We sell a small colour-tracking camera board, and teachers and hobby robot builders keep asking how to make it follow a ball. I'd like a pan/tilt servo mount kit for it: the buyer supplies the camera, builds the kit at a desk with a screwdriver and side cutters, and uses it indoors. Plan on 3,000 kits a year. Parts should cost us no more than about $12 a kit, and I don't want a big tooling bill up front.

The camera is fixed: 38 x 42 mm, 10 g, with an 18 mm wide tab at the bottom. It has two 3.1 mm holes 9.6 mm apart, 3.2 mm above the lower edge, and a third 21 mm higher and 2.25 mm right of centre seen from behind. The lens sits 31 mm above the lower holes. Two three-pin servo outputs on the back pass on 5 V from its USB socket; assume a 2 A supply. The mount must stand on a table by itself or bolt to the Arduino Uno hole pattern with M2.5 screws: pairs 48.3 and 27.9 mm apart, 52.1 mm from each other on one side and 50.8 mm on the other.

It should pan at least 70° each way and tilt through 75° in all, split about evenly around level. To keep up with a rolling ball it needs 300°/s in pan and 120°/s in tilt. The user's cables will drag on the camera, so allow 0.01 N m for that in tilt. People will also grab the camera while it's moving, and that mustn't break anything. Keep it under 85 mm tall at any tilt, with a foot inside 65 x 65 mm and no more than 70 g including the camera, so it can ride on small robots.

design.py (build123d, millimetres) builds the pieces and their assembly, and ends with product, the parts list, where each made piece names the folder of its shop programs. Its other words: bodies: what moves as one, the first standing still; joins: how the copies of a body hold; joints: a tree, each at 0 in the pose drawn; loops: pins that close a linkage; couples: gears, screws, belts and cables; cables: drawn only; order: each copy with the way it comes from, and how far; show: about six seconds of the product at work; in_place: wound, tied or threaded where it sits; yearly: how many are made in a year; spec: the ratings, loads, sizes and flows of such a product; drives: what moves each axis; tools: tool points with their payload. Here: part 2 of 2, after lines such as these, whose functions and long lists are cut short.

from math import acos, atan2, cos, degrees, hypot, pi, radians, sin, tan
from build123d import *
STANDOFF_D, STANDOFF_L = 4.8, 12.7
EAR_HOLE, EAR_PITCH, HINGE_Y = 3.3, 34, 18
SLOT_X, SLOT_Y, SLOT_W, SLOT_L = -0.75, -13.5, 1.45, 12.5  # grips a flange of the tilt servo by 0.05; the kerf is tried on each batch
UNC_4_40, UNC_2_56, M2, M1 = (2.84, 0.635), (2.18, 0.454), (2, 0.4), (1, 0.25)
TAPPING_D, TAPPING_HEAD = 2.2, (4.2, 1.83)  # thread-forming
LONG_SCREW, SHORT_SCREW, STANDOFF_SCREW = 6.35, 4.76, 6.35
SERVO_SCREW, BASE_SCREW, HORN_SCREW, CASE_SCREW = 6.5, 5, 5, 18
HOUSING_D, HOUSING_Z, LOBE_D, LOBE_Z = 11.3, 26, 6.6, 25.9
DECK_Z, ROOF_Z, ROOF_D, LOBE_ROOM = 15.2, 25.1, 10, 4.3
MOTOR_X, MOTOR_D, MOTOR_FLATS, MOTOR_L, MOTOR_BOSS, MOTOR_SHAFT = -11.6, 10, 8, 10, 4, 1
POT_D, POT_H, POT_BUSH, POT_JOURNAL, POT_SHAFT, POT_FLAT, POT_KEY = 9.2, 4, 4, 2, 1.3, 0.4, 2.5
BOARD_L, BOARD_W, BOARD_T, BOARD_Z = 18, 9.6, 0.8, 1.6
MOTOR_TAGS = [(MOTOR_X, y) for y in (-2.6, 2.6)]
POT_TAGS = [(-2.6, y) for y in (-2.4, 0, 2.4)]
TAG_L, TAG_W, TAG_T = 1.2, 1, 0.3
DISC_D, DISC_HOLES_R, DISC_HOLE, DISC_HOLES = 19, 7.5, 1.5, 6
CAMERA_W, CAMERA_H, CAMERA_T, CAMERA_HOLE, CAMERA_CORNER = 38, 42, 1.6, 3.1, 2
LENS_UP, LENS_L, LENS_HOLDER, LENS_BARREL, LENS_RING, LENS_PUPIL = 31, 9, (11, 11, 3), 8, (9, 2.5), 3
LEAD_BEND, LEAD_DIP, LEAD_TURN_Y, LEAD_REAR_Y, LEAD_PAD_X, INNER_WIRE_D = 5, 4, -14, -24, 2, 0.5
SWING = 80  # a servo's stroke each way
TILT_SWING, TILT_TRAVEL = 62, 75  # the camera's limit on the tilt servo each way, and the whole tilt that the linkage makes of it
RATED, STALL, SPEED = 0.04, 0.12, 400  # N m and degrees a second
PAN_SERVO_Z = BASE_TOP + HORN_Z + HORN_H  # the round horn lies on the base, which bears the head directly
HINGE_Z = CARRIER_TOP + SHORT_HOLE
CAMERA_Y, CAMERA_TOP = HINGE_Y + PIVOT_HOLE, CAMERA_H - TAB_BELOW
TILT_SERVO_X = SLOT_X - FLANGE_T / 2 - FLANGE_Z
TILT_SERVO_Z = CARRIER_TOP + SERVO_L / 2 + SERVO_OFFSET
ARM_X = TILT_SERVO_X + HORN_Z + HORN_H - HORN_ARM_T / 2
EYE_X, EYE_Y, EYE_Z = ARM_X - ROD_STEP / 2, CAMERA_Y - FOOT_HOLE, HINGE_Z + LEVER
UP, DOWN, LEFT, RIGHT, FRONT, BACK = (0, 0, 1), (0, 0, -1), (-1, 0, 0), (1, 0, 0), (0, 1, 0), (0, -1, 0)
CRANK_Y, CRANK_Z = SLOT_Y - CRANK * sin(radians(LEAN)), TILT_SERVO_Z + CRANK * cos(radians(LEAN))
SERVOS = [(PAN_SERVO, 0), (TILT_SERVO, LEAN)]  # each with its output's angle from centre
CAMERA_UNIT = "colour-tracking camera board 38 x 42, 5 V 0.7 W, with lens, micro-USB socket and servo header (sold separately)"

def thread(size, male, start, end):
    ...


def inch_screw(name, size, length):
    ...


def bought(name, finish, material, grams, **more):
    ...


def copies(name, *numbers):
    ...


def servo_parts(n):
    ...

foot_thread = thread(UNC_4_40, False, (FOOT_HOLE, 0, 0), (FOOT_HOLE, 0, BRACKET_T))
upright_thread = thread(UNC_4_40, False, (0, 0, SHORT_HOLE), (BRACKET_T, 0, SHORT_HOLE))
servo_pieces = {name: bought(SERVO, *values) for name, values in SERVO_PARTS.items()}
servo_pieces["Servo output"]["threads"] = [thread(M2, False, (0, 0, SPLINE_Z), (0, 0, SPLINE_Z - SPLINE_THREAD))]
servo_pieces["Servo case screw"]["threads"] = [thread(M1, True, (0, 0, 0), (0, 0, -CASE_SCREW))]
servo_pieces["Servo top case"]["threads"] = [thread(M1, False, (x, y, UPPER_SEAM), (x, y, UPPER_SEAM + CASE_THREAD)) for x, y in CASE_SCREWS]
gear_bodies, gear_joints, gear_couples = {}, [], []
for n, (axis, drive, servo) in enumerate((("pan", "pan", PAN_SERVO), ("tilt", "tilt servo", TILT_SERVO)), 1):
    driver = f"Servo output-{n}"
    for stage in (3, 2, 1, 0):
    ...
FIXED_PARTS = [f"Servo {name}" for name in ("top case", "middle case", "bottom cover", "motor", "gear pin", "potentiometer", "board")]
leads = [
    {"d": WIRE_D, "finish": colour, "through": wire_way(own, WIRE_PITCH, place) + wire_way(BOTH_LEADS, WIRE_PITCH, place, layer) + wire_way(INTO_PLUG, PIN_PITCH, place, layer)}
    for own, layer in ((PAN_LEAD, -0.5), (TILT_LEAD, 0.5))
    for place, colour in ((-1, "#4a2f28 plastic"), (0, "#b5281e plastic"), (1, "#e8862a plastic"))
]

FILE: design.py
inner_wires = [
    {"d": INNER_WIRE_D, "finish": colour, "through": [["carrier", (servo * Pos(x, y, z)).position, -Plane(servo).z_dir] for z in (DECK_Z - height - TAG_L, BOARD_Z + BOARD_T)]}
    for servo, _ in SERVOS
    for tags, height, colour in ((MOTOR_TAGS, MOTOR_L, "white plastic"), (POT_TAGS, POT_H, "red plastic"))
    for x, y in tags
]


def put(what, way, travel=12):
    return {"put": what if isinstance(what, list) else [what], "from": way, "travel": travel}


product = {
    "name": "Pan/tilt kit for a colour-tracking camera",
    "yearly": 3000,
    "pieces": {
        "Base plate": {"folder": "base_plate", "material": "acetal (POM)", "finish": "black plastic"},
        "Carrier plate": {"folder": "carrier_plate", "material": "acetal (POM)", "finish": "black plastic"},
        "Pushrod": {"folder": "pushrod", "material": "stainless spring steel 301", "finish": "stainless steel"},
        **servo_pieces,
        "Pan horn": bought(f"round horn {DISC_D} mm for micro servo, 21 teeth", "white plastic", "PA6", 0.7),
        "Tilt horn": bought("cross horn for micro servo, 21 teeth, three arms clipped", "white plastic", "PA6", 0.25),
        "Servo plug": bought("servo plug, 3 sockets at 2.54 mm, 3 A", "black plastic", "PA6", 0.4),  # comes crimped on its servo's lead
        "Stand-off": bought("round nylon stand-off 3/16 x 1/2 in, tapped 2-56", "#e3e0b4 plastic", "PA6", 0.2, threads=[thread(UNC_2_56, False, (0, 0, STANDOFF_L), (0, 0, 0))]),
        "Threaded bracket": bought("angle bracket 1/4 in wide, both legs tapped 4-40", "zinc steel", "steel", 1, threads=[foot_thread, upright_thread]),
        "Pivot bracket": bought("angle bracket 1/4 in wide, one leg tapped 4-40, one with a plain hole", "zinc steel", "steel", 0.9, threads=[foot_thread]),
        "Bushing": bought("nylon shoulder bushing for a No. 4 screw", "white plastic", "PA6", 0.02),
        "Long screw": inch_screw("pan head screw 4-40 x 1/4 in, cross recess, with locking patch", UNC_4_40, LONG_SCREW),
        "Short screw": inch_screw("pan head screw 4-40 x 3/16 in, cross recess, with locking patch", UNC_4_40, SHORT_SCREW),
        "Stand-off screw": inch_screw("pan head screw 2-56 x 1/4 in, cross recess", UNC_2_56, STANDOFF_SCREW),
        "Horn screw": {"bought": f"ISO7045 M2x{HORN_SCREW}", "finish": "zinc steel"},
        "Servo screw": {"bought": f"TAPPING {TAPPING_D}x{SERVO_SCREW}", "finish": "zinc steel"},
        "Base screw": {"bought": f"TAPPING {TAPPING_D}x{BASE_SCREW}", "finish": "zinc steel"},
        "Servo tie": bought("cable tie 150 x 2.5, trimmed", "black plastic", "PA6", 0.3, flexible=True),
        "Lead tie": bought("cable tie 150 x 2.5, trimmed", "black plastic", "PA6", 0.15, flexible=True),
        "Bundle tie": bought("cable tie 150 x 2.5, trimmed", "black plastic", "PA6", 0.12, flexible=True),
        "Camera board": bought(CAMERA_UNIT, "#20242a plastic", "FR4", 8.6),
        "Camera lens": bought(CAMERA_UNIT, "black plastic", "ABS", 1.2),
        "Camera socket": bought(CAMERA_UNIT, "steel", "steel", 0.2),
    },
    # The two bundle ties hang on the leads and sway with them
    "bodies": {
        "base": ["Base plate-1", "Pan horn-1", "Horn screw-1", "Servo output-1", "Servo wiper-1"],
        "carrier": ["Carrier plate-1", *[f"{name}-{n}" for name in FIXED_PARTS for n in (1, 2)], *copies("Servo case screw", *range(1, 9)),
                    *copies("Servo screw", 1, 2), *copies("Threaded bracket", 1, 2), *copies("Long screw", 1, 2, 3, 4), *copies("Servo tie", 1, 2), *copies("Lead tie", 1, 2), "Bundle tie-1"],
        "camera": ["Camera board-1", "Camera lens-1", "Camera socket-1", "Threaded bracket-3", *copies("Pivot bracket", 1, 2), *copies("Bushing", 1, 2),
                   *copies("Short screw", 1, 2, 3, 4), *copies("Servo plug", 1, 2), "Bundle tie-2"],
        "horn": ["Tilt horn-1", "Horn screw-2", "Servo output-2", "Servo wiper-2"],
        "rod": ["Pushrod-1"],
        **gear_bodies,
    },
    "joins": [
        *[[f"Bushing-{n}", f"Pivot bracket-{n}", "press"] for n in (1, 2)],  # each flange is also trapped between two brackets
        ["Servo top case-2", "Carrier plate-1", "press"],  # the flange in its slot; the ties keep it there
        # The camera's maker fixes its lens holder and its socket
        ["Camera lens-1", "Camera board-1", "glue"],
        ["Camera socket-1", "Camera board-1", "solder"],
        *[[f"Servo plug-{n}", "Camera board-1", "press"] for n in (1, 2)],  # spring contacts that pull off by hand
        # Cable ties, locked by their pawls
        *[[f"Servo tie-{n}", held, "tie"] for n in (1, 2) for held in ("Carrier plate-1", "Servo middle case-2")],
        *[[f"Lead tie-{n}", "Carrier plate-1", "tie"] for n in (1, 2)],
    ],
    "joints": [
        {"name": "pan", "type": "hinge", "on": "base", "moves": "carrier", "at": [0, 0, PAN_SERVO_Z - HOUSING_Z], "axis": UP, "range": [-SWING, SWING]},
        {"name": "tilt servo", "type": "hinge", "on": "carrier", "moves": "horn", "at": [TILT_SERVO_X + HOUSING_Z, SLOT_Y, TILT_SERVO_Z], "axis": RIGHT, "range": [-TILT_SWING, TILT_SWING]},
        # Horn and rod would lie in line 20 degrees beyond the lower limit, and rod and hub meet 21 beyond the upper. With the horn half a tooth out, only the camera's limits keep the servo from them.
        {"name": "tilt", "type": "hinge", "on": "carrier", "moves": "camera", "at": [0, HINGE_Y, HINGE_Z], "axis": RIGHT},
        {"name": "rod", "type": "hinge", "on": "horn", "moves": "rod", "at": [ARM_X, CRANK_Y, CRANK_Z], "axis": RIGHT},
        *gear_joints,
    ],
    # The builder backs the eye's screw off a third of a turn, so that the eye turns; its locking patch keeps it so.
    "loops": [{"between": ["rod", "camera"], "at": [EYE_X, EYE_Y, EYE_Z], "axis": RIGHT}],
    "couples": gear_couples,
    "drives": [{"joint": joint, "by": [f"Servo top case-{n}", f"Servo output-{n}"], "rated": RATED, "peak": STALL, "speed": SPEED, "brake": False} for n, joint in enumerate(("pan", "tilt servo"), 1)],
    "tools": [{"on": "Camera board-1", "at": [0, CAMERA_Y + CAMERA_T + LENS_L, HINGE_Z + LENS_UP], "payload_kg": 0.01}],
    # Supply: one rail, 5 V from the user's USB cable through the camera board to its servo header;
    #   0.14 A for the camera, 0.25 A a servo moving and 0.7 A stalled, so 1.54 A at most. There is no brake, limit switch or stop button.
    # The USB cable and the data ribbon are the user's: the circuit ends at the camera's sockets.
    #   Two more ties, not drawn, hold them to the slots at the base's left edge.
    # Each servo: header, plug and a lead of three 26 AWG wires (brown ground, red 5 V, orange pulse) to its board;
    #   from the board's H-bridge two wires to the motor, and three to the potentiometer.
    "cables": leads + inner_wires,
    "order": [
        {"put": ["Carrier plate-1"]},
        put(servo_parts(2), UP),
        {"put": copies("Servo tie", 1, 2), "in_place": "tied"},
        put(servo_parts(1), UP, 35),
        put("Servo screw-1", UP),
        {"put": ["Servo screw-2"], "path": [[0, 0, SERVO_SCREW + 0.5], [2, 0, 0], [0, 0, 15]]},  # its head goes in under the lead's hood
        put(copies("Threaded bracket", 1, 2), UP),
        put(copies("Long screw", 1, 2), DOWN),
        {"group": "camera", "steps": [
            {"put": ["Camera board-1", "Camera lens-1", "Camera socket-1"]},
            put([*copies("Pivot bracket", 1, 2), "Threaded bracket-3"], BACK),
            put(copies("Short screw", 1, 2, 3), FRONT),
            put("Bushing-1", LEFT),
            put("Bushing-2", RIGHT),
        ]},
        put("@camera", FRONT, 20),
        put("Long screw-3", LEFT),
        put("Long screw-4", RIGHT),
        # The camera is folded down and squared before the brackets are tightened; the play in their holes sets the hinge's end play.
        put("Servo plug-1", BACK, 8),
        put("Servo plug-2", BACK, 8),
        {"put": copies("Lead tie", 1, 2) + copies("Bundle tie", 1, 2), "in_place": "tied"},
        # Both servos are centred under power before their horns go on.
        {"group": "linkage", "steps": [{"put": ["Tilt horn-1"]}, {"put": ["Pushrod-1"], "in_place": "threaded"}]},
        put("@linkage", RIGHT),
        put(["Horn screw-2", "Short screw-4"], RIGHT),
        {"group": "base", "steps": [
            {"put": ["Base plate-1"]},
            put("Pan horn-1", UP),
            put(copies("Base screw", 1, 2), DOWN),
            put(copies("Stand-off", 1, 2, 3, 4), DOWN),
            put(copies("Stand-off screw", 1, 2, 3, 4), UP),
        ]},
        put("@base", DOWN),
        put("Horn screw-1", DOWN),
    ],
    "show": [
        {"move": {"pan": SWING, "tilt servo": 20}, "seconds": 1.3},
        {"move": {"pan": 20, "tilt servo": -TILT_SWING}, "seconds": 1.2},
        {"move": {"pan": -SWING, "tilt servo": -20}, "seconds": 1.4},
        {"move": {"pan": -30, "tilt servo": TILT_SWING}, "seconds": 1.1},
        {"move": {"pan": 0, "tilt servo": 0}, "seconds": 1},
    ],
    "spec": {
        "grams": 60,  # an estimate: 50 g for the kit, and 10 g for the camera
        "volts": 5,
        "work": [{"drive": "tilt servo", "by": "motor", "out": "tilt", "travel": TILT_TRAVEL, "newtons": 10, "rated": 1000 * RATED}],
        "loads": [{"joint": joint, "newton_metres": STALL} for joint in ("pan", "tilt servo")],
    },
}
